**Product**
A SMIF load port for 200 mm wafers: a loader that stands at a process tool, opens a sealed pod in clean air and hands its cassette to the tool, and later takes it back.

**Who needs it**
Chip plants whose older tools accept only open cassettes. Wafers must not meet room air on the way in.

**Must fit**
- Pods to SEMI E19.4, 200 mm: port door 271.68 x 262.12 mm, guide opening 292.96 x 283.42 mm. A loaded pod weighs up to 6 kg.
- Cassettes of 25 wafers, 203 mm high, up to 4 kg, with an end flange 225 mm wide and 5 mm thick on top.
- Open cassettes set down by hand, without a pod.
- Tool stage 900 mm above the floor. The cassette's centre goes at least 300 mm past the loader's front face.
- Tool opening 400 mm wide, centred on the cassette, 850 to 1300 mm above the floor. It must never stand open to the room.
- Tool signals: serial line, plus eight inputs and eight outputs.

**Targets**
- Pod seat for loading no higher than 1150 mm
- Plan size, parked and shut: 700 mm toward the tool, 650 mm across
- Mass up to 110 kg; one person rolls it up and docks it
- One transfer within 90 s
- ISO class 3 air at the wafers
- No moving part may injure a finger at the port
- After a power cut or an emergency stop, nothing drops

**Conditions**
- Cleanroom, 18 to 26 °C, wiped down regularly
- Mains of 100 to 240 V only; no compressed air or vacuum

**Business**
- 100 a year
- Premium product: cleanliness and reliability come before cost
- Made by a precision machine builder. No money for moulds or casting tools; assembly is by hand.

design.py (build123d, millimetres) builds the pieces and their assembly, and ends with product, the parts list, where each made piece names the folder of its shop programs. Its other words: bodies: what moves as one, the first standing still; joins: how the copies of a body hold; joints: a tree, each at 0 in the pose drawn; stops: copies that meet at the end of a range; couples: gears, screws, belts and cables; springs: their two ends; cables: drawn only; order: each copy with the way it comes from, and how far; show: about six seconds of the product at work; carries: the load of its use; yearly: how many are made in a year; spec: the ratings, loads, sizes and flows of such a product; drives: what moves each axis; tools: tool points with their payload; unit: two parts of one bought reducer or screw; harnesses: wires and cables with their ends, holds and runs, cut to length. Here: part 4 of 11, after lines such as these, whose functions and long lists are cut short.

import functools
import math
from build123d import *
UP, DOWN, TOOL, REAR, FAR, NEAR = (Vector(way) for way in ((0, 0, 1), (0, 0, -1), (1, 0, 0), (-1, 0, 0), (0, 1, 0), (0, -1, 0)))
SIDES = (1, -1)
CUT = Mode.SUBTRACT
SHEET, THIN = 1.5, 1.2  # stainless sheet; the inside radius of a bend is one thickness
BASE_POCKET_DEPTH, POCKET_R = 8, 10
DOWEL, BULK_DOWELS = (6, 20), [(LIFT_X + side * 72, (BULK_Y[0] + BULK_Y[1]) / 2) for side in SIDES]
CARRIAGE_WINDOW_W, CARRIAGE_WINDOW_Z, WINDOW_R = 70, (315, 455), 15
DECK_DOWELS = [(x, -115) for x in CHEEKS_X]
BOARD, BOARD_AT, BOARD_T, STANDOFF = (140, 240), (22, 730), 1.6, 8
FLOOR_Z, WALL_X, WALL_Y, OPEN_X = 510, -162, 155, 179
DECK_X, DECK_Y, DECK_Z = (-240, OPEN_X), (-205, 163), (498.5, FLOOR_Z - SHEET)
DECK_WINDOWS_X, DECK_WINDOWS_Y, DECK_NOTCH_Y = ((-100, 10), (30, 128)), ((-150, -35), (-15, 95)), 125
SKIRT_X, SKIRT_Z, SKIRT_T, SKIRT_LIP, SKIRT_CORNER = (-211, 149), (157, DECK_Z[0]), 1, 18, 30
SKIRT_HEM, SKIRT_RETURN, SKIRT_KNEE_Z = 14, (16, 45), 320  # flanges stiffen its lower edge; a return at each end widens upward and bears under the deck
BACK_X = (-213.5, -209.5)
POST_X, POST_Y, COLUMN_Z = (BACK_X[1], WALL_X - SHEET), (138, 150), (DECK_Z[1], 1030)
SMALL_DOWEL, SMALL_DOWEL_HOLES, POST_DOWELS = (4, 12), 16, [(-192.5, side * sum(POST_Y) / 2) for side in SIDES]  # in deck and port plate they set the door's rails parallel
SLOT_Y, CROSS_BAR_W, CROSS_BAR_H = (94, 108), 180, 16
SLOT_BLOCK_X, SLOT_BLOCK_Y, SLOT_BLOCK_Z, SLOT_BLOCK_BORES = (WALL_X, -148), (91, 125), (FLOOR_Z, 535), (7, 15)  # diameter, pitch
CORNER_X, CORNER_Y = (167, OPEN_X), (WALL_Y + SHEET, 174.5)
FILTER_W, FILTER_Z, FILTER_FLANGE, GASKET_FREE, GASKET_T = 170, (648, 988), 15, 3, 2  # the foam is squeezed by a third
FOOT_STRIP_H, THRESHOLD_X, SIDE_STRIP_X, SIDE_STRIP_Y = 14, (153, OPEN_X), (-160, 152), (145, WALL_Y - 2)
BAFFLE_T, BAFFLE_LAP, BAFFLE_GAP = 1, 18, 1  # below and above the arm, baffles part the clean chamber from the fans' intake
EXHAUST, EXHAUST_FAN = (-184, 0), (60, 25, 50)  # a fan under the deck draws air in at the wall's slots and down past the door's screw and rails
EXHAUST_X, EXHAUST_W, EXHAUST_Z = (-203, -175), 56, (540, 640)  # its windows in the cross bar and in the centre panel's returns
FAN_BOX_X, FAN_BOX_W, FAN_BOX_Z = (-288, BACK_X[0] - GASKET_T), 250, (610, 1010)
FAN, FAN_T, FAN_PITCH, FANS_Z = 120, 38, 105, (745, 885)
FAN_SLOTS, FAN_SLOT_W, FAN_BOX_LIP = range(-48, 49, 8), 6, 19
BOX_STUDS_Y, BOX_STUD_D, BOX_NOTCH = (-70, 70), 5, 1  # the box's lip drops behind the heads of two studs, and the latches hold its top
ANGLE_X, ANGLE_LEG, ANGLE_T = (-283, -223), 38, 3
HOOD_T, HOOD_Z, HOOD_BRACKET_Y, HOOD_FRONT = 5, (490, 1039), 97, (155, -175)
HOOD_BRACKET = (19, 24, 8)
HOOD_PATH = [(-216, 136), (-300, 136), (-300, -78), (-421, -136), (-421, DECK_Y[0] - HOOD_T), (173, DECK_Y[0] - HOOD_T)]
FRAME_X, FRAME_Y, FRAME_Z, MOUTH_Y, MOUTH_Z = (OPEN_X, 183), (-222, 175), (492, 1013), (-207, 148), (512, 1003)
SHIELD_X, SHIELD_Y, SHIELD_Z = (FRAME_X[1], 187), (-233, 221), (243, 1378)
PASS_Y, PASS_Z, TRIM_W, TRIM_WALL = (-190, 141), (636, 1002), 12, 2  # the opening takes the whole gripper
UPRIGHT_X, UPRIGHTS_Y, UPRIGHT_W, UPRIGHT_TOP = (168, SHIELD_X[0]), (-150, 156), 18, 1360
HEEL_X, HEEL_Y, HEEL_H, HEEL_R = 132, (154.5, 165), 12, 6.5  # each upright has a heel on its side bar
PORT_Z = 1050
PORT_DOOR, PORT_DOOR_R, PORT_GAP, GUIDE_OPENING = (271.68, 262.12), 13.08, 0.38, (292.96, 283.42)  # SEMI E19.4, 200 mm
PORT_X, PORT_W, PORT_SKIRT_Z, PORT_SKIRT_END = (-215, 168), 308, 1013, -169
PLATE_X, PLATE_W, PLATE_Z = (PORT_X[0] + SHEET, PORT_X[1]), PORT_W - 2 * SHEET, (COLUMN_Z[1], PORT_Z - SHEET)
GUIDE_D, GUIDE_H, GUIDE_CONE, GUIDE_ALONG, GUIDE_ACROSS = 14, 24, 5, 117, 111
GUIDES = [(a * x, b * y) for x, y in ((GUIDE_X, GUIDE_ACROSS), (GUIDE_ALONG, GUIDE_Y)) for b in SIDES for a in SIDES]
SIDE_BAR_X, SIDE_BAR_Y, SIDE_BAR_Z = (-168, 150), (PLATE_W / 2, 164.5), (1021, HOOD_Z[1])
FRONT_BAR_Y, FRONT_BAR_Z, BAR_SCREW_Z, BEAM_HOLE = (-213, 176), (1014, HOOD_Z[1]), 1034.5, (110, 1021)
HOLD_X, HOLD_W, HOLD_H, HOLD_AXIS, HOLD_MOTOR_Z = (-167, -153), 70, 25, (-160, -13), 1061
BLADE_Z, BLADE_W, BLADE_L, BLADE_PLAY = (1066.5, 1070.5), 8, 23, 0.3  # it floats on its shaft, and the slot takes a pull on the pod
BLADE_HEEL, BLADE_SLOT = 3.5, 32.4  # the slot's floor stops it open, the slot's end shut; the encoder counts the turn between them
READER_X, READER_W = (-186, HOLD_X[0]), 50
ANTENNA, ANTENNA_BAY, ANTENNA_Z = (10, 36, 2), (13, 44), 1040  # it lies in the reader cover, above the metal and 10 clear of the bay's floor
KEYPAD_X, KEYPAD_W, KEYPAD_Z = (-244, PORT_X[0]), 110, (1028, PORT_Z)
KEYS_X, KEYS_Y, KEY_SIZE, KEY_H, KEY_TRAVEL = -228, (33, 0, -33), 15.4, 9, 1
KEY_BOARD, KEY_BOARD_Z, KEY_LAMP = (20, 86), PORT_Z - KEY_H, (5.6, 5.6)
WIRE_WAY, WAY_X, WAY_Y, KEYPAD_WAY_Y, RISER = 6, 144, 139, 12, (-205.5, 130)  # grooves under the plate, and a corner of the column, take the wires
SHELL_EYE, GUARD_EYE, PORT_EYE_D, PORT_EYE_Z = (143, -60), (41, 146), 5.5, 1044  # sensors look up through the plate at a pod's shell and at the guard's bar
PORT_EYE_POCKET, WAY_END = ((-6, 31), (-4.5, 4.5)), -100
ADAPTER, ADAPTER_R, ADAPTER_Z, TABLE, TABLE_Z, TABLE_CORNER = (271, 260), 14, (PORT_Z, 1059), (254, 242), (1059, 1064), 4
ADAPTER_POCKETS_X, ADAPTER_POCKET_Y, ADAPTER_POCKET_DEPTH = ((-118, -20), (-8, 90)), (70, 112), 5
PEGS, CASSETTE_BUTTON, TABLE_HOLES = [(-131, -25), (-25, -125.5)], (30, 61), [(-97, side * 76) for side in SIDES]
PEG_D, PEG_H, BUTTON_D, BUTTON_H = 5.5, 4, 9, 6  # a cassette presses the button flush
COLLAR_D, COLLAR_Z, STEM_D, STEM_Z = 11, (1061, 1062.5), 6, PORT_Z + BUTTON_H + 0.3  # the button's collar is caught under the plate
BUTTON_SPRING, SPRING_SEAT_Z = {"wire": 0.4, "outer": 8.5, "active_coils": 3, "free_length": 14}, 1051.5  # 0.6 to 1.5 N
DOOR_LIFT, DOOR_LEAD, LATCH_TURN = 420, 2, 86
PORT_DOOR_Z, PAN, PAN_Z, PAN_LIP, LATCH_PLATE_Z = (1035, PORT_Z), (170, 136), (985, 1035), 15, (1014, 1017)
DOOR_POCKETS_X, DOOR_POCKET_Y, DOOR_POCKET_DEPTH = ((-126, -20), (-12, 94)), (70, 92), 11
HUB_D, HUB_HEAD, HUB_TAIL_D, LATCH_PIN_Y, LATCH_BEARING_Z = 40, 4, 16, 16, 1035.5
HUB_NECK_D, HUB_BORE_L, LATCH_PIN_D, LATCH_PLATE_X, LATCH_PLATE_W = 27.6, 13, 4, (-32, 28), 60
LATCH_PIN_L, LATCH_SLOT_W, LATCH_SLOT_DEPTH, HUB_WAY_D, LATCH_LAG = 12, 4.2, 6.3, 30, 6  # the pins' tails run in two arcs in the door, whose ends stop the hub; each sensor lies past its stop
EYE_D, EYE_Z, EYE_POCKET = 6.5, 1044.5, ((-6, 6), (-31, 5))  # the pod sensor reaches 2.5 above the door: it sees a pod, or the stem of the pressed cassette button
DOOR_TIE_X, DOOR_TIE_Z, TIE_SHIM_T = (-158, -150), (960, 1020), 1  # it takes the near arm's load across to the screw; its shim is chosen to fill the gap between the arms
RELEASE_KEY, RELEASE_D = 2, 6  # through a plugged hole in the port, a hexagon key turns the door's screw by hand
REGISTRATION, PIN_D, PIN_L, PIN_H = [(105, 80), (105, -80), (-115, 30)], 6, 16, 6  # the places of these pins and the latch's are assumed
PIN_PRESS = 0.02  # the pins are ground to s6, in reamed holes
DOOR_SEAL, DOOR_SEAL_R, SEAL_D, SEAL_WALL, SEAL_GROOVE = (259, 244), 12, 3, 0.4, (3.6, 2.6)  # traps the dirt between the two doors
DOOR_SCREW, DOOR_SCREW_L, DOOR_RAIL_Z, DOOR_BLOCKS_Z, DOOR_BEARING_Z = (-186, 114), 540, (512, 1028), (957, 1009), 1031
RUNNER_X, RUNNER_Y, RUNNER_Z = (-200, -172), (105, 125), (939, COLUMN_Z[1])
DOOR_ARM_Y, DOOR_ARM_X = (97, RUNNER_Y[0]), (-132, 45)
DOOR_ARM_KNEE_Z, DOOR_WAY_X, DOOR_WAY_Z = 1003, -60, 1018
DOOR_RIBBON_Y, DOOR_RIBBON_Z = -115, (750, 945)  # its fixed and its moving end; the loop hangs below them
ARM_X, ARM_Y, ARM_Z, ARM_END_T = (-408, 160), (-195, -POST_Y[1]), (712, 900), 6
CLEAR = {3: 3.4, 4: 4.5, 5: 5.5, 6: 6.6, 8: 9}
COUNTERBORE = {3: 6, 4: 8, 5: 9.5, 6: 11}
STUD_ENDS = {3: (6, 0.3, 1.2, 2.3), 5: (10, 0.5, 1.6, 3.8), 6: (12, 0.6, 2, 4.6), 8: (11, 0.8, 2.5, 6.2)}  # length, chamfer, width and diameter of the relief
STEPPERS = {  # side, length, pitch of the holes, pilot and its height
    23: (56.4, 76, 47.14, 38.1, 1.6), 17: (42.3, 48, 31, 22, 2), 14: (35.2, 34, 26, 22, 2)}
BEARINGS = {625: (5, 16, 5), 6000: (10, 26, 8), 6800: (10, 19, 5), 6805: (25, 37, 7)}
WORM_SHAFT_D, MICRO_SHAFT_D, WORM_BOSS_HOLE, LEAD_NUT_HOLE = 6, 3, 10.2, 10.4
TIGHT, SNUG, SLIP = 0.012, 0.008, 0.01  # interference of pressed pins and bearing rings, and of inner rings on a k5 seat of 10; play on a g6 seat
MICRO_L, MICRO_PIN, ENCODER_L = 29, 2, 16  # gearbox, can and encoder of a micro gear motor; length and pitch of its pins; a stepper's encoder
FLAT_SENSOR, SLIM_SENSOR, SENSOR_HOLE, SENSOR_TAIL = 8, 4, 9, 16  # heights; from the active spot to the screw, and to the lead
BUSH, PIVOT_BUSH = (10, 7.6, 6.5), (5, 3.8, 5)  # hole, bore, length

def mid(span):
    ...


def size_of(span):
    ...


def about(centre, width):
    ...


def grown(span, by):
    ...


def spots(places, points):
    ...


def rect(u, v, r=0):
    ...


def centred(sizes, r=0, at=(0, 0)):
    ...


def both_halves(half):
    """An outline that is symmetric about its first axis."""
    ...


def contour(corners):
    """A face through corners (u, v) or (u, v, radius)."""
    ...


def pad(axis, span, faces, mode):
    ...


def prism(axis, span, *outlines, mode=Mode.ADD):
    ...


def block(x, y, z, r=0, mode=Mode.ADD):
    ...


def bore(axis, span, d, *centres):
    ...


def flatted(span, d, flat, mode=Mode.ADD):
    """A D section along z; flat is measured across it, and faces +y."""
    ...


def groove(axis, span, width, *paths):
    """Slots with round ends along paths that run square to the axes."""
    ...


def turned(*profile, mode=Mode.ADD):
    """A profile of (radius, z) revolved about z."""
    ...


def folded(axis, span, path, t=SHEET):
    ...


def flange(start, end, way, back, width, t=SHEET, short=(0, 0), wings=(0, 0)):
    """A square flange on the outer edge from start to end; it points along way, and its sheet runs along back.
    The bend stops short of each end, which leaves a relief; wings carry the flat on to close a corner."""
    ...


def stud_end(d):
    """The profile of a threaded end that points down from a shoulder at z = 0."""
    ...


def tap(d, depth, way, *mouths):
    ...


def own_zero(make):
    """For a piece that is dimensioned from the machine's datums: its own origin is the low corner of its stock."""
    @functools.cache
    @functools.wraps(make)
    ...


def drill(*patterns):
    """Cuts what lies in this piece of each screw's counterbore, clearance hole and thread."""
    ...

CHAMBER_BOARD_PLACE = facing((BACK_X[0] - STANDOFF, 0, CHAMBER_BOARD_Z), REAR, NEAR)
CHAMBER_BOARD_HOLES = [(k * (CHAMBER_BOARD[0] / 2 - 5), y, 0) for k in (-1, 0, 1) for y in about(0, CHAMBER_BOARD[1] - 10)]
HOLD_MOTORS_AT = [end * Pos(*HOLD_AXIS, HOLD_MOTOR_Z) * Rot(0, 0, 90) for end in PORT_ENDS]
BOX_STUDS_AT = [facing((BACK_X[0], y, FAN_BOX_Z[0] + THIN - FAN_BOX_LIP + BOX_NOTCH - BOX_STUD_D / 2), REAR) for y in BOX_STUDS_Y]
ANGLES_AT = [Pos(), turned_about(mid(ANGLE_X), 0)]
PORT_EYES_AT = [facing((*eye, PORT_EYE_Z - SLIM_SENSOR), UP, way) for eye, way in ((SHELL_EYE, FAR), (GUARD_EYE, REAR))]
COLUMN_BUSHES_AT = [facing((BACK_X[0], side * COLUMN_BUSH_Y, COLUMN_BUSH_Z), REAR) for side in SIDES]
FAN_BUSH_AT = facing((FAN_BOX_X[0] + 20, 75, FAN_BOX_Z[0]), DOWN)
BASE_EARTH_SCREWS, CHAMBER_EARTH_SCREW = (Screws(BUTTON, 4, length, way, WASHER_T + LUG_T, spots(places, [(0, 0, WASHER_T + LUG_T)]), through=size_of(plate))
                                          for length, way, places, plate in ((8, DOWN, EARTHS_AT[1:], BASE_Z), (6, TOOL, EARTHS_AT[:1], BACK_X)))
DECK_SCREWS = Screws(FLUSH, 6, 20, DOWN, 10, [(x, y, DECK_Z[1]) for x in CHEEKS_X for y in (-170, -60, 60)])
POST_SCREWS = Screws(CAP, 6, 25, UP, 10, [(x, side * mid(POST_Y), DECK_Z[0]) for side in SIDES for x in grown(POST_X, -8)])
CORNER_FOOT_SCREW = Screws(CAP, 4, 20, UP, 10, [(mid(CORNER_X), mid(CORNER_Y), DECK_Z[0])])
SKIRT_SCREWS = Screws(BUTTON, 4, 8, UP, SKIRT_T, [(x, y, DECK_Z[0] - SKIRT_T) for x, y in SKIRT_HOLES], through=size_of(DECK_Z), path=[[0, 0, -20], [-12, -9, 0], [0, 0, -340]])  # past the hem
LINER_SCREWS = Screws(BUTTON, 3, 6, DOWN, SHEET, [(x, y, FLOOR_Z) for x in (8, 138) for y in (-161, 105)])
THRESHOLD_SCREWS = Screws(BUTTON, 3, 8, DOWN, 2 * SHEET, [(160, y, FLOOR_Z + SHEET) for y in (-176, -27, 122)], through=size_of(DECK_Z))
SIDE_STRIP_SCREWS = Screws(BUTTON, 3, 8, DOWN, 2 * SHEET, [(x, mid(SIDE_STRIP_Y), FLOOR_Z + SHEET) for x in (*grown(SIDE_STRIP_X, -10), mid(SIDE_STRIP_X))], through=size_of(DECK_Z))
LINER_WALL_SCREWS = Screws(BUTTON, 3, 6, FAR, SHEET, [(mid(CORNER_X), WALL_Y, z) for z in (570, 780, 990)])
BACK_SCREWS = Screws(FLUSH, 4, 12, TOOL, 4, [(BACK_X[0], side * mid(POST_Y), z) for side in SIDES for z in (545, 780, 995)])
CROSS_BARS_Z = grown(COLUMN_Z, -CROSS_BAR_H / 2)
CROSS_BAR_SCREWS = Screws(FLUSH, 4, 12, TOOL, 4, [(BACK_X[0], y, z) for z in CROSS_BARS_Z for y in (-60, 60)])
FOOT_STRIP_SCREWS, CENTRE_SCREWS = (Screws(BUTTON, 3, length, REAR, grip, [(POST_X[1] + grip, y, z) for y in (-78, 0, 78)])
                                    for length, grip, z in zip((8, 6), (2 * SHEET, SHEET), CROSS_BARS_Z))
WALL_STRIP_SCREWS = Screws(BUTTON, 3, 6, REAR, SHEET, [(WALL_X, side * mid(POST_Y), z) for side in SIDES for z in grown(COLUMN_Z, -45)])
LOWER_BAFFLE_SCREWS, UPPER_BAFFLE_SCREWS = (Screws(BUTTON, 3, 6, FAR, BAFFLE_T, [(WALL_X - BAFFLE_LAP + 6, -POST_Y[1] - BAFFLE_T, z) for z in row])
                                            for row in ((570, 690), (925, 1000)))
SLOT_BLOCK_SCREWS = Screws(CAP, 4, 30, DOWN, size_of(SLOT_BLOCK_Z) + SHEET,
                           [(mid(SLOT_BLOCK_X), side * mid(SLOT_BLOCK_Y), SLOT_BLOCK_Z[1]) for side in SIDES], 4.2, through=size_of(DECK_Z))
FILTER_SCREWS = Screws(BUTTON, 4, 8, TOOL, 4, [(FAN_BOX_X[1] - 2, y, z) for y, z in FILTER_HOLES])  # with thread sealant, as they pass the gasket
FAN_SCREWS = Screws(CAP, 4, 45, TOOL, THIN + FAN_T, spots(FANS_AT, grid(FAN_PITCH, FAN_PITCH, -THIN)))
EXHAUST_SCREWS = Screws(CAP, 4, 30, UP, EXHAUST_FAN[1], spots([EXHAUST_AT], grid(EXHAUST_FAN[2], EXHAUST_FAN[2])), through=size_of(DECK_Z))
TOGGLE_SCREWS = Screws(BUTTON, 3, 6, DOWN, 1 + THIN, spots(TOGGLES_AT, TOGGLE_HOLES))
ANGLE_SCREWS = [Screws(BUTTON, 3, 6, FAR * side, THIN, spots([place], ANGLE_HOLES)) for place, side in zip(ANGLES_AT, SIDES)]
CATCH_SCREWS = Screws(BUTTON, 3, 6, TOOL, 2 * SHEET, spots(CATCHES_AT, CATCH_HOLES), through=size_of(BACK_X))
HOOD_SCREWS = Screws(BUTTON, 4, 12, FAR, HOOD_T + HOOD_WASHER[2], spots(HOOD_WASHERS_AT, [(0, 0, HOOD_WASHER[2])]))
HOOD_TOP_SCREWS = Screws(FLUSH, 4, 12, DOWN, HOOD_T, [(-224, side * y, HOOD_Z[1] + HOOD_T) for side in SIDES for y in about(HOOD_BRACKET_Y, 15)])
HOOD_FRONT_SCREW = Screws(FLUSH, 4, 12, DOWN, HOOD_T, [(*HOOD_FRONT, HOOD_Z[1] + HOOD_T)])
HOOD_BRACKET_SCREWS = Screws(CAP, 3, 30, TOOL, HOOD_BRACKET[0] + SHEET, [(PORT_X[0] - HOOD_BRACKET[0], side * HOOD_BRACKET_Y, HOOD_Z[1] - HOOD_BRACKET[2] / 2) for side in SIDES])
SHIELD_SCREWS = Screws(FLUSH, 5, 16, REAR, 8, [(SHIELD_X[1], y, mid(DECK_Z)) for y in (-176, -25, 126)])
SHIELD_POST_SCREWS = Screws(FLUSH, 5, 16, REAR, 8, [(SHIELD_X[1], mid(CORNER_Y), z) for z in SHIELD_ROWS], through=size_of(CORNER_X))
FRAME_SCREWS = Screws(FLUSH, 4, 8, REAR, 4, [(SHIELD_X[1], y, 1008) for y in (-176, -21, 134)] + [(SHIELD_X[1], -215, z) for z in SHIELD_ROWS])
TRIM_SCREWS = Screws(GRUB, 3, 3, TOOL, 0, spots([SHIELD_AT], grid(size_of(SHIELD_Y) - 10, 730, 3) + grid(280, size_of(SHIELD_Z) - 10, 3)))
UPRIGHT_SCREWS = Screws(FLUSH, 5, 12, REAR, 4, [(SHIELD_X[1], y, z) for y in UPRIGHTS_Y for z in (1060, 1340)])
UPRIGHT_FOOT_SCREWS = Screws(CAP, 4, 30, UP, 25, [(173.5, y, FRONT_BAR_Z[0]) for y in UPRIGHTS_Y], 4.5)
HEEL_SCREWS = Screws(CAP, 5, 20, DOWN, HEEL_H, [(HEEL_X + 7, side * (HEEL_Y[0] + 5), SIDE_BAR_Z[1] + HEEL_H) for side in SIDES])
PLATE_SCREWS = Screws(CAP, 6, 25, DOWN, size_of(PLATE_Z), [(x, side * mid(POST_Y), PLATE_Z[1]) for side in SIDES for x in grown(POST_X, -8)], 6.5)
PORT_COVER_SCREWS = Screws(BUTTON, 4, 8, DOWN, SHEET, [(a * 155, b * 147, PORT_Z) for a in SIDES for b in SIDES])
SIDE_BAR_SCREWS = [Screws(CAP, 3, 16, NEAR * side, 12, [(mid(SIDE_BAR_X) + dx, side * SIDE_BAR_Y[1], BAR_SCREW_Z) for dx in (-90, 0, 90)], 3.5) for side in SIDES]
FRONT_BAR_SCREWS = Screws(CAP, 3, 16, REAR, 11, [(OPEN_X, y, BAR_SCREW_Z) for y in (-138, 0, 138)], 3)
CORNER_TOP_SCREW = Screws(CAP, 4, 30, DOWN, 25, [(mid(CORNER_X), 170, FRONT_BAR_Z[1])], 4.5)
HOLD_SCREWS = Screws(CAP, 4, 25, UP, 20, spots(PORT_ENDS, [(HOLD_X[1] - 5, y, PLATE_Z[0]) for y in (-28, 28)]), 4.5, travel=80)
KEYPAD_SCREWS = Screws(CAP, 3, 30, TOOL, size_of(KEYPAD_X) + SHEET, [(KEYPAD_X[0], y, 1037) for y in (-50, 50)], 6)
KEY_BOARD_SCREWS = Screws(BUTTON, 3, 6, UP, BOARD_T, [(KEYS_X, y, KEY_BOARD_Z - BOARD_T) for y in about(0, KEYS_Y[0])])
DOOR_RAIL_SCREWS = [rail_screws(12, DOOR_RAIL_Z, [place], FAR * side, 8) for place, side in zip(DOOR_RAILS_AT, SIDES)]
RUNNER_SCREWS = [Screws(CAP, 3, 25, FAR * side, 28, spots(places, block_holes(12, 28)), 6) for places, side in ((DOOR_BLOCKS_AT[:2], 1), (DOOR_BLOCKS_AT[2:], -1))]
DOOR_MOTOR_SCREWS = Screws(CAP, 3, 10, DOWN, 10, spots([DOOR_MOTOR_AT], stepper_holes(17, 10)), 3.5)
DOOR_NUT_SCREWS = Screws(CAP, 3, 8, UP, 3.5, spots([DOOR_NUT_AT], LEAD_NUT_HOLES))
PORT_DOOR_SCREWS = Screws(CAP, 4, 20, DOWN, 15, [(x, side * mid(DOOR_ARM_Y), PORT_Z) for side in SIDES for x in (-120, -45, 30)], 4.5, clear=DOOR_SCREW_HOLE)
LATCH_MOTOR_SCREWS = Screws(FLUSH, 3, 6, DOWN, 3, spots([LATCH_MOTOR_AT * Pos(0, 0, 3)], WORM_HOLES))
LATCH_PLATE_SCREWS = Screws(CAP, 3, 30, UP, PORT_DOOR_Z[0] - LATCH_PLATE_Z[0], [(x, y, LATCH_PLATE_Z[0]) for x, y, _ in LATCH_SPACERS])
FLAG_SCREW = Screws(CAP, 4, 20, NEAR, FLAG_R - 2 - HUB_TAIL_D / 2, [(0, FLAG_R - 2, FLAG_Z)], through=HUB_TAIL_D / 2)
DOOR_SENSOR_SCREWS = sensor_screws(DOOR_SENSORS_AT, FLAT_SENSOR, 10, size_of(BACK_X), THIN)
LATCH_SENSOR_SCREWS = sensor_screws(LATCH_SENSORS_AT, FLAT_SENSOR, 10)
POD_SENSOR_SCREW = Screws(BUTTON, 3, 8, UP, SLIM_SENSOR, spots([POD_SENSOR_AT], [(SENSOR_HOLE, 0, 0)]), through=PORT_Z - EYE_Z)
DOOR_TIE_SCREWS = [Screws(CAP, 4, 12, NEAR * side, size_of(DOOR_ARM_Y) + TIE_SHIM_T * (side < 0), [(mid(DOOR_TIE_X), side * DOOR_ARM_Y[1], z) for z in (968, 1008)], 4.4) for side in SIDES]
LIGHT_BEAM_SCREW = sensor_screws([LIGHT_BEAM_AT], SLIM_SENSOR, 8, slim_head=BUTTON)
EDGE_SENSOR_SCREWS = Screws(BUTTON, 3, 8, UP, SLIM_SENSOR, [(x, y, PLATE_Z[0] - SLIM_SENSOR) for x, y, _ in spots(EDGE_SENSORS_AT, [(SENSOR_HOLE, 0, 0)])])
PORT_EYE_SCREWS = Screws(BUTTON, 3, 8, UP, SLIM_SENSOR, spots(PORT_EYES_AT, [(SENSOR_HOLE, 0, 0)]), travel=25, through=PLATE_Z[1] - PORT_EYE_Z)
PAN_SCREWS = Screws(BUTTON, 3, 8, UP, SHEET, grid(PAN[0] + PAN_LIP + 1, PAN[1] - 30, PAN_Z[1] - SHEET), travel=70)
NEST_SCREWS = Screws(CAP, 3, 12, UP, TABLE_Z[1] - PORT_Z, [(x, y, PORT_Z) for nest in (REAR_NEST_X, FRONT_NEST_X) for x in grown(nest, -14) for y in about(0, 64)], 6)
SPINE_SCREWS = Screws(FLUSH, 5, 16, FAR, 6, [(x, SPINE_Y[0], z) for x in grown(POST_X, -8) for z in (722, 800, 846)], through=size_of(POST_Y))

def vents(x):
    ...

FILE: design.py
def bush_holes(*places):
    with Locations(*places):
        Hole(BUSH[0] / 2, BUSH[2])


# Chamber

@own_zero
def make_deck():
    (rear, front), (near, far), ear = DECK_X, DECK_Y, CORNER_X[0] - 4
    with BuildPart() as deck:
        prism("z", DECK_Z, [(rear, near, 4), (front, near), (front, CORNER_Y[1]), (ear, CORNER_Y[1]), (ear, far, 6), (BACK_X[0], far, 4), (BACK_X[0], DECK_NOTCH_Y, 8), (rear, DECK_NOTCH_Y, 4)])
        prism("z", DECK_Z, *[rect(x, y, WINDOW_R) for x in DECK_WINDOWS_X for y in DECK_WINDOWS_Y], mode=CUT)
        bore("z", DECK_Z, STEPPERS[17][3] + 0.1, DOOR_SCREW)
        bore("z", DECK_Z, DOWEL[0], *DECK_DOWELS)
        bore("z", DECK_Z, SMALL_DOWEL[0], *POST_DOWELS)
        bore("z", DECK_Z, EXHAUST_W, EXHAUST)
        prism("z", DECK_Z, rect(grown(POST_X, 1), about(DOOR_RIBBON_Y, 18), 6), mode=CUT)  # the door ribbon's loop dips into it
        drill(DECK_SCREWS, POST_SCREWS, CORNER_FOOT_SCREW, SKIRT_SCREWS, LINER_SCREWS, THRESHOLD_SCREWS, SIDE_STRIP_SCREWS, SLOT_BLOCK_SCREWS, HOOD_SCREWS, SHIELD_SCREWS, DOOR_MOTOR_SCREWS, EXHAUST_SCREWS)
    return deck.part


@own_zero
def make_skirt():
    (rear, front), (near, far), (low, top), (narrow, wide), relief = SKIRT_X, DECK_Y, SKIRT_Z, SKIRT_RETURN, (1.5, 1.5)
    taper = [(narrow, low), (narrow, SKIRT_KNEE_Z), (wide, top - 5), (wide, low)]
    with BuildPart() as skirt:
        folded("z", SKIRT_Z, [(front, near), (front, far), (rear, far)], SKIRT_T)
        for end, way, back in (((front, near), REAR, FAR), ((rear, far), NEAR, TOOL)):
            flange((*end, low), (*end, top), way, back, wide, SKIRT_T, (3, 3), (0, 3))
        prism("y", (near, near + SKIRT_T), [(front - u, z) for u, z in taper], mode=CUT)
        prism("x", (rear, rear + SKIRT_T), [(far - u, z) for u, z in taper], mode=CUT)
        for z, back, width in ((top, DOWN, SKIRT_LIP), (low, UP, SKIRT_HEM)):
            flange((front, near + 4, z), (front, far - SKIRT_CORNER, z), REAR, back, width, SKIRT_T, relief)
            flange((rear + 4, far, z), (front - SKIRT_CORNER, far, z), NEAR, back, width, SKIRT_T, relief)
        bore("z", (top - SKIRT_T, top), COUNTERBORE[6] + 1, *[(x, mid(POST_Y)) for x in grown(POST_X, -8)])  # clears the far post's screws
        drill(SKIRT_SCREWS)
    return skirt.part


@own_zero
def make_liner():
    with BuildPart() as liner:
        folded("x", (WALL_X, OPEN_X), [(DECK_Y[0], DECK_Z[1]), (CORNER_Y[0], DECK_Z[1]), (CORNER_Y[0], SIDE_BAR_Z[0] - 0.5)])
        block((SIDE_BAR_X[1] - 0.5, OPEN_X), (WALL_Y, CORNER_Y[0]), (FRONT_BAR_Z[0] - 0.5, SIDE_BAR_Z[0]), mode=CUT)
        drill(LINER_SCREWS, THRESHOLD_SCREWS, SIDE_STRIP_SCREWS, LINER_WALL_SCREWS, SLOT_BLOCK_SCREWS)
    return liner.part


def column_post(side, *screws):
    with BuildPart() as post:
        block(POST_X, sorted(side * y for y in POST_Y), COLUMN_Z)
        for end in COLUMN_Z:
            bore("z", about(end, SMALL_DOWEL_HOLES), SMALL_DOWEL[0], *POST_DOWELS)
        drill(POST_SCREWS, PLATE_SCREWS, BACK_SCREWS, WALL_STRIP_SCREWS, *screws)
    return post.part


@own_zero
def make_far_post():
    return column_post(1, DOOR_RAIL_SCREWS[0])


@own_zero
def make_near_post():
    return column_post(-1, DOOR_RAIL_SCREWS[1], SPINE_SCREWS, LOWER_BAFFLE_SCREWS, UPPER_BAFFLE_SCREWS)


@own_zero
def make_corner_post():
    with BuildPart() as post:
        block(CORNER_X, CORNER_Y, (DECK_Z[1], FRONT_BAR_Z[0]))
        drill(CORNER_FOOT_SCREW, CORNER_TOP_SCREW, LINER_WALL_SCREWS, SHIELD_POST_SCREWS)
    return post.part


def filter_window(x):
    prism("x", x, rect(about(0, FILTER_W + 3), grown(FILTER_Z, 1.5), 3), mode=CUT)


@own_zero
def make_back_plate():
    with BuildPart() as plate:
        block(BACK_X, about(0, 2 * POST_Y[1]), COLUMN_Z)
        filter_window(BACK_X)
        tap(4, size_of(BACK_X), TOOL, *spots(BOX_STUDS_AT, [(0, 0, 0)]))
        bush_holes(*COLUMN_BUSHES_AT)
        tap(3, 6, TOOL, *spots([CHAMBER_BOARD_PLACE * Pos(0, 0, -STANDOFF)], CHAMBER_BOARD_HOLES))
        drill(BACK_SCREWS, CROSS_BAR_SCREWS, FILTER_SCREWS, CATCH_SCREWS, DOOR_SENSOR_SCREWS, CHAMBER_EARTH_SCREW)
    return plate.part


@own_zero
def make_cross_bar():
    with BuildPart() as bar:
        block(POST_X, about(0, CROSS_BAR_W), about(CROSS_BARS_Z[0], CROSS_BAR_H))
        block(EXHAUST_X, about(EXHAUST[1], EXHAUST_W), COLUMN_Z, 6.5, CUT)
        drill(CROSS_BAR_SCREWS, FOOT_STRIP_SCREWS)
    return bar.part


@own_zero
def make_centre_panel():
    back, half = POST_X[0] + 2, SLOT_Y[0]
    with BuildPart() as panel:
        folded("z", COLUMN_Z, [(back, -half), (WALL_X, -half), (WALL_X, half), (back, half)])
        filter_window((POST_X[1], WALL_X))
        prism("y", (-half, half), rect((back + 6, EXHAUST_X[1]), EXHAUST_Z, 4), mode=CUT)
        drill(CENTRE_SCREWS, FOOT_STRIP_SCREWS)
    return panel.part


@own_zero
def make_foot_strip():
    with BuildPart() as strip:
        prism("x", (WALL_X, WALL_X + SHEET), rect(about(0, CROSS_BAR_W), (FLOOR_Z, FLOOR_Z + FOOT_STRIP_H), 1))
        drill(FOOT_STRIP_SCREWS)
    return strip.part


@own_zero
def make_side_strip():
    with BuildPart() as strip:
        block(SIDE_STRIP_X, SIDE_STRIP_Y, (FLOOR_Z, FLOOR_Z + SHEET), 1)
        drill(SIDE_STRIP_SCREWS)
    return strip.part


@own_zero
def make_threshold():
    with BuildPart() as strip:
        block(THRESHOLD_X, (DECK_Y[0], WALL_Y - 2), (FLOOR_Z, FLOOR_Z + SHEET), 1)
        drill(THRESHOLD_SCREWS)
    return strip.part


@own_zero
def make_wall_strip():
    with BuildPart() as strip:
        block((POST_X[1], WALL_X), (SLOT_Y[1], POST_Y[1]), COLUMN_Z)
        drill(WALL_STRIP_SCREWS)
    return strip.part


def baffle(z):
    folded("z", z, [(WALL_X, DECK_Y[0] + BAFFLE_GAP), (WALL_X, -POST_Y[1]), (WALL_X - BAFFLE_LAP, -POST_Y[1])], BAFFLE_T)


@own_zero
def make_lower_baffle():
    with BuildPart() as sheet:
        baffle((DECK_Z[1] + BAFFLE_GAP, ARM_Z[0] - BAFFLE_GAP))
        drill(LOWER_BAFFLE_SCREWS)
    return sheet.part


@own_zero
def make_upper_baffle():
    z = grown((ARM_Z[1], PORT_SKIRT_Z), -BAFFLE_GAP)
    with BuildPart() as sheet:
        baffle(z)
        block((WALL_X - BAFFLE_T, WALL_X), grown((DECK_Y[0], -SIDE_BAR_Y[1]), -BAFFLE_GAP), (z[1], HOOD_Z[1] - BAFFLE_GAP))
        drill(UPPER_BAFFLE_SCREWS)
    return sheet.part


@own_zero
def make_slot_block():
    with BuildPart() as stop:
        block(SLOT_BLOCK_X, SLOT_BLOCK_Y, SLOT_BLOCK_Z, 1)
        bore("x", SLOT_BLOCK_X, SLOT_BLOCK_BORES[0], *[(y, mid(SLOT_BLOCK_Z)) for y in about(mid(SLOT_BLOCK_Y), SLOT_BLOCK_BORES[1])])
        drill(SLOT_BLOCK_SCREWS)
    return stop.part


@own_zero
def make_fan_box():
    (x, rim), (near, far), (low, top) = FAN_BOX_X, about(0, FAN_BOX_W), FAN_BOX_Z
    bend = 2 * THIN
    with BuildPart() as box:
        block((x, x + THIN), (near, far), FAN_BOX_Z)
        for y, back in ((near, FAR), (far, NEAR)):
            flange((x, y, low), (x, y, top), TOOL, back, rim - x, THIN, (bend, bend), (THIN - 0.2, THIN - 0.2))
        flange((x, near, top), (x, far, top), TOOL, DOWN, rim - x, THIN, (bend, bend), (bend, bend))
        flange((x, near, low), (x, far, low), TOOL, UP, rim - x, THIN, (bend, bend), (bend, bend))
        flange((rim, near, low + THIN), (rim, far, low + THIN), DOWN, REAR, FAN_BOX_LIP, THIN)
        # Each fan draws through a round field of slots.
        slots = [centred((2 * math.sqrt((FAN / 2 - 3) ** 2 - dz ** 2) - 3, FAN_SLOT_W), FAN_SLOT_W / 2, (0, z + dz)) for z in FANS_Z for dz in FAN_SLOTS]
        prism("x", (x, x + THIN), *slots, mode=CUT)
        bush_holes(FAN_BUSH_AT)
        bore("x", (rim - THIN, rim), BOX_STUD_D + 1, *[(y, z - 0.5) for _, y, z in spots(BOX_STUDS_AT, [(0, 0, 0)])])
        drill(FAN_SCREWS, TOGGLE_SCREWS, *ANGLE_SCREWS)
    return box.part


@own_zero
def make_latch_angle():
    y, z = THIN - FAN_BOX_W / 2, FAN_BOX_Z[1] - THIN
    with BuildPart() as angle:  # ties a top corner of the fan box, and is tapped for the latch of either side
        folded("x", ANGLE_X, [(y + ANGLE_LEG, z), (y, z), (y, z - ANGLE_LEG)], ANGLE_T)
        add([place * hole for place in ANGLES_AT for hole in TOGGLE_SCREWS.holes()], mode=CUT)
        drill(ANGLE_SCREWS[0])
    return angle.part


@own_zero
def make_fan_gasket():
    x = (BACK_X[0] - GASKET_FREE, BACK_X[0])
    with BuildPart() as gasket:
        prism("x", x, rect(about(0, FAN_BOX_W + 6), (FAN_BOX_Z[0] - 14, FAN_BOX_Z[1] + 2.5), 3))
        filter_window(x)
        drill(FILTER_SCREWS)
    return gasket.part


@own_zero
def make_hood_wall():
    rear = HOOD_PATH[1][0]
    with BuildPart() as wall:
        folded("z", HOOD_Z, HOOD_PATH, HOOD_T)
        vents((rear, rear + HOOD_T))
        drill(HOOD_SCREWS)
    return wall.part


@own_zero
def make_hood_top():
    (rear, _), side, front = HOOD_PATH[0], -PORT_W / 2 - 0.5, UPRIGHT_X[0] - 1
    notch, half, heel = KEYPAD_X[0] - 1.5, KEYPAD_W / 2 + 2, (HEEL_X - 1, -HEEL_Y[1] - 1)
    with BuildPart() as top:
        rim = [HOOD_PATH[0], *[(*corner, r * HOOD_T) for corner, r in zip(HOOD_PATH[1:5], (2, 1, 2, 2))], (front, HOOD_PATH[5][1])]
        prism("z", (HOOD_Z[1], HOOD_Z[1] + HOOD_T), rim + [(front, heel[1]), (*heel, 1), (heel[0], side), (rear, side, 1), (rear, -half), (notch, -half, 2), (notch, half, 2), (rear, half)])
        drill(HOOD_TOP_SCREWS, HOOD_FRONT_SCREW)
    return top.part


@own_zero
def make_hood_bracket():
    long, wide, high = HOOD_BRACKET
    with BuildPart() as bracket:
        block((PORT_X[0] - long, PORT_X[0]), about(HOOD_BRACKET_Y, wide), (HOOD_Z[1] - high, HOOD_Z[1]))
        drill(HOOD_TOP_SCREWS, HOOD_BRACKET_SCREWS)
    return bracket.part


@own_zero
def make_shield_frame():
    with BuildPart() as frame:
        prism("x", FRAME_X, rect(FRAME_Y, FRAME_Z, 2))
        prism("x", FRAME_X, rect(MOUTH_Y, MOUTH_Z, 2), mode=CUT)
        drill(SHIELD_SCREWS, SHIELD_POST_SCREWS, FRAME_SCREWS)
    return frame.part


@own_zero
def make_shield():
    with BuildPart() as pane:
        block(SHIELD_X, SHIELD_Y, SHIELD_Z)
        prism("x", SHIELD_X, rect(PASS_Y, PASS_Z, 3), mode=CUT)
        drill(SHIELD_SCREWS, SHIELD_POST_SCREWS, FRAME_SCREWS, UPRIGHT_SCREWS)
    return pane.part


def trim_section(edge):
    """A channel over the pane's edge, across it in x; the rear leg takes the set screws."""
    (inner, outer), back = SHIELD_X, edge - TRIM_WALL
    rear, front, lip = inner - TRIM_SCREWS.length, outer + TRIM_WALL, back + TRIM_W
    return [(rear, back), (front, back), (front, lip), (outer, lip), (outer, edge), (inner, edge), (inner, lip), (rear, lip)]


@own_zero
def make_side_trim():
    with BuildPart() as trim:
        prism("z", grown(SHIELD_Z, TRIM_WALL), trim_section(SHIELD_Y[0]))
        drill(TRIM_SCREWS)
    return trim.part


@own_zero
def make_end_trim():
    with BuildPart() as trim:
        prism("y", grown(SHIELD_Y, TRIM_WALL - TRIM_W), trim_section(SHIELD_Z[0]))
        drill(TRIM_SCREWS)
    return trim.part


def upright(y, side):
    (back, front), foot = UPRIGHT_X, FRONT_BAR_Z[1]
    instep, ankle = foot + HEEL_H, foot + 2 * HEEL_H
    with BuildPart() as bar:
        block(UPRIGHT_X, about(y, UPRIGHT_W), (foot, UPRIGHT_TOP))
        prism("y", sorted(side * at for at in HEEL_Y), [(HEEL_X, foot), (front, foot), (front, ankle), (back, ankle), (back, instep, HEEL_R), (HEEL_X, instep)])
        drill(UPRIGHT_SCREWS, UPRIGHT_FOOT_SCREWS, HEEL_SCREWS)
    return bar.part


@own_zero
def make_far_upright():
    return upright(UPRIGHTS_Y[1], 1)


@own_zero
def make_near_upright():
    return upright(UPRIGHTS_Y[0], -1)


# Port

def micro_motor_pocket(z, at):
    """Takes an upright micro gear motor by its flats; the ends leave room for its leads."""
    prism("z", z, centred((10.1, 17), 2.1, at), mode=CUT)


def port_opening(z):
    prism("z", z, centred([size + 2 * PORT_GAP for size in PORT_DOOR], PORT_DOOR_R + PORT_GAP), mode=CUT)
    bore("z", (max(z[0], PORT_EYE_Z), z[1]), PORT_EYE_D, SHELL_EYE, GUARD_EYE)  # the sensors' faces close them
    for place in HOLD_MOTORS_AT:
        x, y, _ = place.position
        micro_motor_pocket((HOLD_MOTOR_Z - MICRO_L, PORT_Z), (x, y))
        prism("z", z, centred((6, 17), 2.1, (x, y)), mode=CUT)  # for the terminals


def antenna_bay():
    prism("z", (ANTENNA_Z, PORT_Z), centred(ANTENNA_BAY, 2.5, (mid(READER_X), 0)), mode=CUT)


@own_zero
def make_port_plate():
    with BuildPart() as plate:
        block(PLATE_X, about(0, PLATE_W), PLATE_Z)
        chamfer(plate.edges().group_by(Axis.Z)[-1].sort_by(Axis.X)[:3], SHEET)
        prism("z", PLATE_Z, both_halves([(PLATE_X[0], PLATE_W / 2), (PLATE_X[1], PLATE_W / 2, 3)]), mode=Mode.INTERSECT)
        port_opening(PLATE_Z)
        bore("z", (PLATE_Z[0], DOOR_BEARING_Z + BEARINGS[625][2]), BEARINGS[625][1] - TIGHT, DOOR_SCREW)
        bore("z", (PLATE_Z[0], PLATE_Z[0] + 10), 13, DOOR_SCREW)
        bore("z", PLATE_Z, RELEASE_D, DOOR_SCREW)
        bore("z", about(PLATE_Z[0], SMALL_DOWEL_HOLES), SMALL_DOWEL[0], *POST_DOWELS)
        for place in PORT_EYES_AT:
            extrude(Plane(place).offset(SLIM_SENSOR) * contour(rect(*PORT_EYE_POCKET, 2.6)), PORT_EYE_Z - PLATE_Z[0], dir=DOWN, mode=CUT)
        (x, y), rear, way = HOLD_AXIS, PORT_X[0], (PLATE_Z[0], PLATE_Z[0] + WIRE_WAY)
        groove("z", way, WIRE_WAY, [(-x, -y), (WAY_X, -y), (WAY_X, WAY_Y), (-WAY_X, WAY_Y), (-WAY_X, y), (x, y)],
               [(-WAY_X, KEYPAD_WAY_Y), (rear, KEYPAD_WAY_Y)], [(-WAY_X, RISER[1]), RISER], [(WAY_X, WAY_Y), (WAY_X, WAY_END)])
        block((-WAY_X - 9, WIRE_WAY / 2 - WAY_X), about(RISER[1], 4 * WIRE_WAY), way, WIRE_WAY / 2, CUT)  # room for the bundle to part
        prism("z", way, *[centred((19.5, 19), 3, (side * (x + 6.5), side * y)) for side in SIDES], mode=CUT)
        antenna_bay()
        bore("z", (PLATE_Z[0], ANTENNA_Z), 4.5, (mid(READER_X), KEYPAD_WAY_Y))
        tap(5, 9, DOWN, *[(x, y, PLATE_Z[1]) for x, y in GUIDES])
        drill(PLATE_SCREWS, PORT_COVER_SCREWS, *SIDE_BAR_SCREWS, FRONT_BAR_SCREWS, HOLD_SCREWS, KEYPAD_SCREWS, HOOD_BRACKET_SCREWS, LIGHT_BEAM_SCREW, EDGE_SENSOR_SCREWS, PORT_EYE_SCREWS)
    return plate.part


@own_zero
def make_port_cover():
    rear, (near, far), high, z = PORT_X[0], about(0, PORT_W), PORT_Z - PORT_SKIRT_Z, (PLATE_Z[1], PORT_Z)
    with BuildPart() as cover:
        block(PORT_X, (near, far), z)
        for y, back in ((near, FAR), (far, NEAR)):
            flange((rear, y, PORT_Z), (PORT_SKIRT_END + SHEET, y, PORT_Z), DOWN, back, high, short=(3, SHEET), wings=(1.3, 0))
        flange((rear, near, PORT_Z), (rear, far, PORT_Z), DOWN, TOOL, high, short=(3, 3), wings=(3, 3))
        port_opening(z)
        antenna_bay()
        bore("z", z, CLEAR[5], *GUIDES)
        bore("z", z, RELEASE_D + 1, DOOR_SCREW)
        bore("x", (rear, rear + SHEET), 9, (KEYPAD_WAY_Y, PLATE_Z[0] + WIRE_WAY / 2))
        drill(PORT_COVER_SCREWS, HOLD_SCREWS, KEYPAD_SCREWS, HOOD_BRACKET_SCREWS, CATCH_SCREWS)
    return cover.part


def side_bar(side):
    with BuildPart() as bar:
        block(SIDE_BAR_X, sorted(side * y for y in SIDE_BAR_Y), SIDE_BAR_Z)
        drill(SIDE_BAR_SCREWS[side < 0], HEEL_SCREWS)
    return bar.part


@own_zero
def make_far_side_bar():
    return side_bar(1)


@own_zero
def make_near_side_bar():
    return side_bar(-1)


@own_zero
def make_front_bar():
    (near, far), half, back, ear = FRONT_BAR_Y, PLATE_W / 2 + 1.5, SIDE_BAR_X[1], HOOD_PATH[5][0] + 1
    with BuildPart() as bar:
        prism("z", FRONT_BAR_Z, [(OPEN_X, near), (OPEN_X, far), (back, far), (back, half), (PORT_X[1], half, 4.5), (PORT_X[1], -half, 4.5), (back, -half),
                                 (back, DECK_Y[0] + 2), (ear, DECK_Y[0] + 2, 4.5), (ear, near)])
        bore("x", (PORT_X[1], OPEN_X), 10, *[(side * BEAM_HOLE[0], BEAM_HOLE[1]) for side in SIDES])
        drill(FRONT_BAR_SCREWS, CORNER_TOP_SCREW, UPRIGHT_FOOT_SCREWS, HOOD_FRONT_SCREW)
    return bar.part


def make_guide_post():
    r = GUIDE_D / 2
    with BuildPart() as post:
        turned(*stud_end(5), (r, 0), (r, GUIDE_H - GUIDE_CONE), (r - GUIDE_CONE, GUIDE_H), (0, GUIDE_H))
    return post.part


@own_zero
def make_hold_down_block():
    with BuildPart() as housing:
        block(HOLD_X, about(0, HOLD_W), (PORT_Z, PORT_Z + HOLD_H))
        chamfer(housing.edges().group_by(Axis.Z)[-1], 2.5)
        micro_motor_pocket((PORT_Z, HOLD_MOTOR_Z), HOLD_AXIS)
        bore("z", (PORT_Z, HOLD_MOTOR_Z + 11), 4.1, HOLD_AXIS)
        groove("x", (HOLD_AXIS[0] - BLADE_W / 2, HOLD_X[1]), size_of(BLADE_Z) + BLADE_PLAY, [(y, mid(BLADE_Z)) for y in about(0, BLADE_SLOT)])
        drill(HOLD_SCREWS)
    return housing.part


def make_hold_down_blade():
    with BuildPart() as blade:
        prism("z", (0, size_of(BLADE_Z)), both_halves([(-BLADE_HEEL, BLADE_W / 2, BLADE_HEEL), (BLADE_L, BLADE_W / 2, BLADE_W / 2)]))
        flatted((0, size_of(BLADE_Z)), 3.08, 2.58, CUT)
    return blade.part

@own_zero
def make_reader_cover():
    with BuildPart() as cover:
        block(READER_X, about(0, READER_W), (PORT_Z, PORT_Z + 3))
        chamfer(cover.edges().group_by(Axis.Z)[-1].sort_by(Axis.X)[:3], 1.5)
        prism("z", (PORT_Z, PORT_Z + ANTENNA[2]), centred((ANTENNA[0] + 1, ANTENNA[1] + 2), 2.1, (mid(READER_X), 0)), mode=CUT)
    return cover.part


@own_zero
def make_antenna_seat():
    with BuildPart() as seat:
        prism("z", (ANTENNA_Z, PORT_Z), centred(ANTENNA, at=(mid(READER_X), 0)))
        bore("z", (ANTENNA_Z, PORT_Z), 4.5, (mid(READER_X), KEYPAD_WAY_Y))
    return seat.part


@own_zero
def make_keypad_housing():
    with BuildPart() as housing:
        block(KEYPAD_X, about(0, KEYPAD_W), KEYPAD_Z)
        chamfer(housing.edges().group_by(Axis.Z)[-1].sort_by(Axis.X)[:3], 3)
        prism("z", (KEYPAD_Z[0], KEY_BOARD_Z), centred([size + 1 for size in KEY_BOARD], 3.5, (KEYS_X, 0)), mode=CUT)
        prism("z", KEYPAD_Z, *[centred((KEY_SIZE + 0.6, KEY_SIZE + 0.6), 1.6, (KEYS_X, y)) for y in KEYS_Y], mode=CUT)
        block((KEYS_X, KEYPAD_X[1]), about(KEYPAD_WAY_Y, 10), (KEYPAD_Z[0], KEY_BOARD_Z), mode=CUT)
        drill(KEYPAD_SCREWS, KEY_BOARD_SCREWS)
    return housing.part


def make_keypad_board():
    with BuildPart() as board:
        prism("z", (0, BOARD_T), centred(KEY_BOARD, 3))
        bore("z", (0, BOARD_T), 3.2, *[(0, y) for y in about(0, KEYS_Y[0])])
    return board.part


# Port door and its lift

@own_zero
def make_port_door():
    with BuildPart() as door:
        prism("z", PORT_DOOR_Z, centred(PORT_DOOR, PORT_DOOR_R))
        bore("z", (PORT_Z - HUB_HEAD - 0.5, PORT_Z), HUB_D + 1)
        bore("z", PORT_DOOR_Z, HUB_WAY_D)
        short = math.degrees((LATCH_SLOT_W - LATCH_PIN_D - PIN_PRESS) / 2 / LATCH_PIN_Y)
        with BuildSketch(Plane.XY.offset(PORT_Z)):
            with PolarLocations(0, 2):
                SlotArc(Edge.make_circle(LATCH_PIN_Y, start_angle=90 + short, end_angle=90 + LATCH_TURN - short), LATCH_SLOT_W)
        extrude(amount=LATCH_SLOT_DEPTH, dir=DOWN, mode=CUT)
        bore("z", (PORT_DOOR_Z[0], LATCH_BEARING_Z + BEARINGS[6805][2]), BEARINGS[6805][1] - TIGHT)
        bore("z", (PORT_Z + PIN_H - PIN_L, PORT_Z), PIN_D, *REGISTRATION)
        block(*[(at + span[0], at + span[1]) for at, span in zip(CASSETTE_BUTTON, EYE_POCKET)], (PORT_DOOR_Z[0], EYE_Z), 3, CUT)
        bore("z", PORT_DOOR_Z, EYE_D, CASSETTE_BUTTON)  # the sensor's face closes it
        outer, inner = (contour(centred([size + side * SEAL_GROOVE[0] for size in DOOR_SEAL], DOOR_SEAL_R + side * SEAL_GROOVE[0] / 2)) for side in SIDES)
        pad("z", (PORT_Z - SEAL_GROOVE[1], PORT_Z), (outer - inner).faces(), CUT)
        pockets = [rect(x, sorted(side * y for y in DOOR_POCKET_Y), POCKET_R) for x in DOOR_POCKETS_X for side in SIDES]
        prism("z", (PORT_DOOR_Z[0], PORT_DOOR_Z[0] + DOOR_POCKET_DEPTH), *pockets, mode=CUT)
        drill(PORT_DOOR_SCREWS, LATCH_PLATE_SCREWS, PAN_SCREWS, LATCH_SENSOR_SCREWS, POD_SENSOR_SCREW)
    return door.part


def tapered_pin(d, length, stock=0):
    """Its cone draws a hole in from a quarter of its size off centre. stock: what is left on the shank for grinding."""
    r, lead = (d + PIN_PRESS) / 2, d / 10
    with BuildPart() as pin:
        turned((0, 0), (r - lead, 0), (r + stock, lead + stock), (r + stock, length - d / 2 - 2 * stock), (d / 4, length), (0, length))
    return pin.part


def make_registration_pin():
    return tapered_pin(PIN_D, PIN_L)


def make_latch_pin():
    return tapered_pin(LATCH_PIN_D, LATCH_PIN_L)


def make_latch_hub():
    top, tail, (d, _, wide) = PORT_Z - LATCH_BEARING_Z, LATCH_PLATE_Z[1] + 0.5 - LATCH_BEARING_Z, BEARINGS[6805]
    seat, r = (d + TIGHT) / 2, HUB_TAIL_D / 2
    with BuildPart() as hub:
        turned((0, tail), (r - 0.5, tail), (r, tail + 0.5), (r, 0), (seat - 0.4, 0), (seat, 0.4), (seat, wide), (HUB_NECK_D / 2, wide),
               (HUB_NECK_D / 2, top - HUB_HEAD), (HUB_D / 2, top - HUB_HEAD), (HUB_D / 2, top - 0.4), (HUB_D / 2 - 0.4, top), (0, top))
        bore("z", (tail, tail + HUB_BORE_L), WORM_SHAFT_D)
        bore("z", (top - HUB_HEAD, top), LATCH_PIN_D, (0, LATCH_PIN_Y), (0, -LATCH_PIN_Y))
        add(Pos(0, 0, -LATCH_BEARING_Z) * FLAG_SCREW.holes()[0], mode=CUT)
    return hub.part


@own_zero
def make_latch_plate():
    with BuildPart() as plate:
        block(LATCH_PLATE_X, about(0, LATCH_PLATE_W), LATCH_PLATE_Z, 4)
        bore("z", LATCH_PLATE_Z, WORM_BOSS_HOLE)
        drill(LATCH_MOTOR_SCREWS, LATCH_PLATE_SCREWS)
    return plate.part


@own_zero
def make_door_pan():
    (x, y), (low, top), bend = (size / 2 for size in PAN), PAN_Z, (2 * SHEET, 2 * SHEET)
    with BuildPart() as pan:
        prism("z", (low, low + SHEET), centred(PAN))
        for side in SIDES:
            flange((-x, side * y, low), (x, side * y, low), UP, NEAR * side, top - low, short=bend, wings=(SHEET - 0.2, SHEET - 0.2))
            flange((side * x, -y, low), (side * x, y, low), UP, REAR * side, top - low, short=bend, wings=bend)
            flange((side * (x - SHEET), -y, top), (side * (x - SHEET), y, top), TOOL * side, DOWN, PAN_LIP)
        groove("y", (-y, SHEET - y), 8, [(DOOR_WAY_X, top - 2), (DOOR_WAY_X, top)])  # the wires come in here
        drill(PAN_SCREWS)
    return pan.part


def door_arm(side):
    (rear, front), (low, top), (start, tip), seat, rest = grown(RUNNER_X, 4), RUNNER_Z, DOOR_ARM_X, PORT_DOOR_Z[0], SLOT_BLOCK_Z[1] + DOOR_LIFT
    with BuildPart() as arm:
        under = [(rear, low), (front, low), (front, rest, 4), (SLOT_BLOCK_X[1], rest),
                 (SLOT_BLOCK_X[1], DOOR_ARM_KNEE_Z - 12, 15), (start + 40, DOOR_ARM_KNEE_Z, 40), (tip, seat - 16, 4)]
        prism("y", sorted(side * y for y in DOOR_ARM_Y), under + [(tip, seat), (start, seat), (start, top - 4, 4), (rear, top - 4)])
        if side < 0:  # the door's wires lie in it
            groove("y", (-DOOR_ARM_Y[1], 3 - DOOR_ARM_Y[1]), 4.5, [(front + 1, DOOR_WAY_Z), (DOOR_WAY_X, DOOR_WAY_Z)])
            groove("y", [-y for y in DOOR_ARM_Y], 11, [(DOOR_WAY_X - 8, DOOR_WAY_Z), (DOOR_WAY_X, DOOR_WAY_Z)])
        drill(RUNNER_SCREWS[side < 0], DOOR_TIE_SCREWS[side < 0], PORT_DOOR_SCREWS)
    return arm.part


@own_zero
def make_far_door_arm():
    return door_arm(1)


@own_zero
def make_near_door_arm():
    return door_arm(-1)


@own_zero
def make_door_tie():
    with BuildPart() as tie:
        block(DOOR_TIE_X, (TIE_SHIM_T - DOOR_ARM_Y[0], DOOR_ARM_Y[0]), DOOR_TIE_Z)
        drill(*DOOR_TIE_SCREWS)
    return tie.part


@own_zero
def make_tie_shim():
    with BuildPart() as shim:  # stocked in steps of 0.05
        prism("y", (-DOOR_ARM_Y[0], TIE_SHIM_T - DOOR_ARM_Y[0]), rect(DOOR_TIE_X, DOOR_TIE_Z, 1))
        drill(DOOR_TIE_SCREWS[1])
    return shim.part


@own_zero
def make_door_carriage():
    with BuildPart() as carriage:
        block(RUNNER_X, RUNNER_Y, RUNNER_Z)
        bore("z", RUNNER_Z, LEAD_NUT_HOLE, DOOR_SCREW)
        drill(RUNNER_SCREWS[0], DOOR_NUT_SCREWS)
    return carriage.part


def sensor_packing(t):
    with BuildPart() as shim:
        block((-4, SENSOR_TAIL), (-4, 4), (-t, 0), 1)
        bore("z", (-t, 0), CLEAR[3], (SENSOR_HOLE, 0))
    return shim.part


def make_sensor_shim():
    return sensor_packing(THIN)  # brings an end sensor to 0.8 from the rail block


# Open-cassette adapter and its guard

@own_zero
def make_adapter_base():
    pockets = [rect(x, sorted(side * y for y in ADAPTER_POCKET_Y), POCKET_R) for x in ADAPTER_POCKETS_X for side in SIDES]
    with BuildPart() as base:
        prism("z", ADAPTER_Z, centred(ADAPTER, ADAPTER_R))
        bore("z", ADAPTER_Z, PIN_D + 0.1, REGISTRATION[0])  # a hole places it, a slot aligns it and the third pin is free, so the plastic can grow
        prism("z", ADAPTER_Z, centred((PIN_D + 0.1, PIN_D + 3), PIN_D / 2 + 0.05, REGISTRATION[1]), mode=CUT)
        bore("z", ADAPTER_Z, PIN_D + 1, REGISTRATION[2])
        bore("z", (PORT_Z, PORT_Z + PIN_H + 1), HUB_D + 2)
        prism("z", (PORT_Z, PORT_Z + ADAPTER_POCKET_DEPTH), *pockets, mode=CUT)
        tap(3, STUD_ENDS[3][0], DOWN, *[(*peg, ADAPTER_Z[1]) for peg in PEGS])  # blind, as they lie over the door's seal
        for d, floor in ((COLLAR_D + 0.5, COLLAR_Z[0] - BUTTON_H), (BUTTON_SPRING["outer"] + 0.5, SPRING_SEAT_Z), (STEM_D + 0.5, PORT_Z)):
            bore("z", (floor, ADAPTER_Z[1]), d, CASSETTE_BUTTON)
        drill(NEST_SCREWS)
    return base.part


@own_zero
def make_adapter_plate():
    with BuildPart() as plate:
        prism("z", TABLE_Z, centred(TABLE))
        chamfer(plate.edges().filter_by(Axis.Z), TABLE_CORNER)
        bore("z", TABLE_Z, BUTTON_D, CASSETTE_BUTTON)
        bore("z", (TABLE_Z[0], COLLAR_Z[1]), COLLAR_D + 0.5, CASSETTE_BUTTON)
        bore("z", TABLE_Z, 3.5, *TABLE_HOLES)
        drill(NEST_SCREWS)
    return plate.part
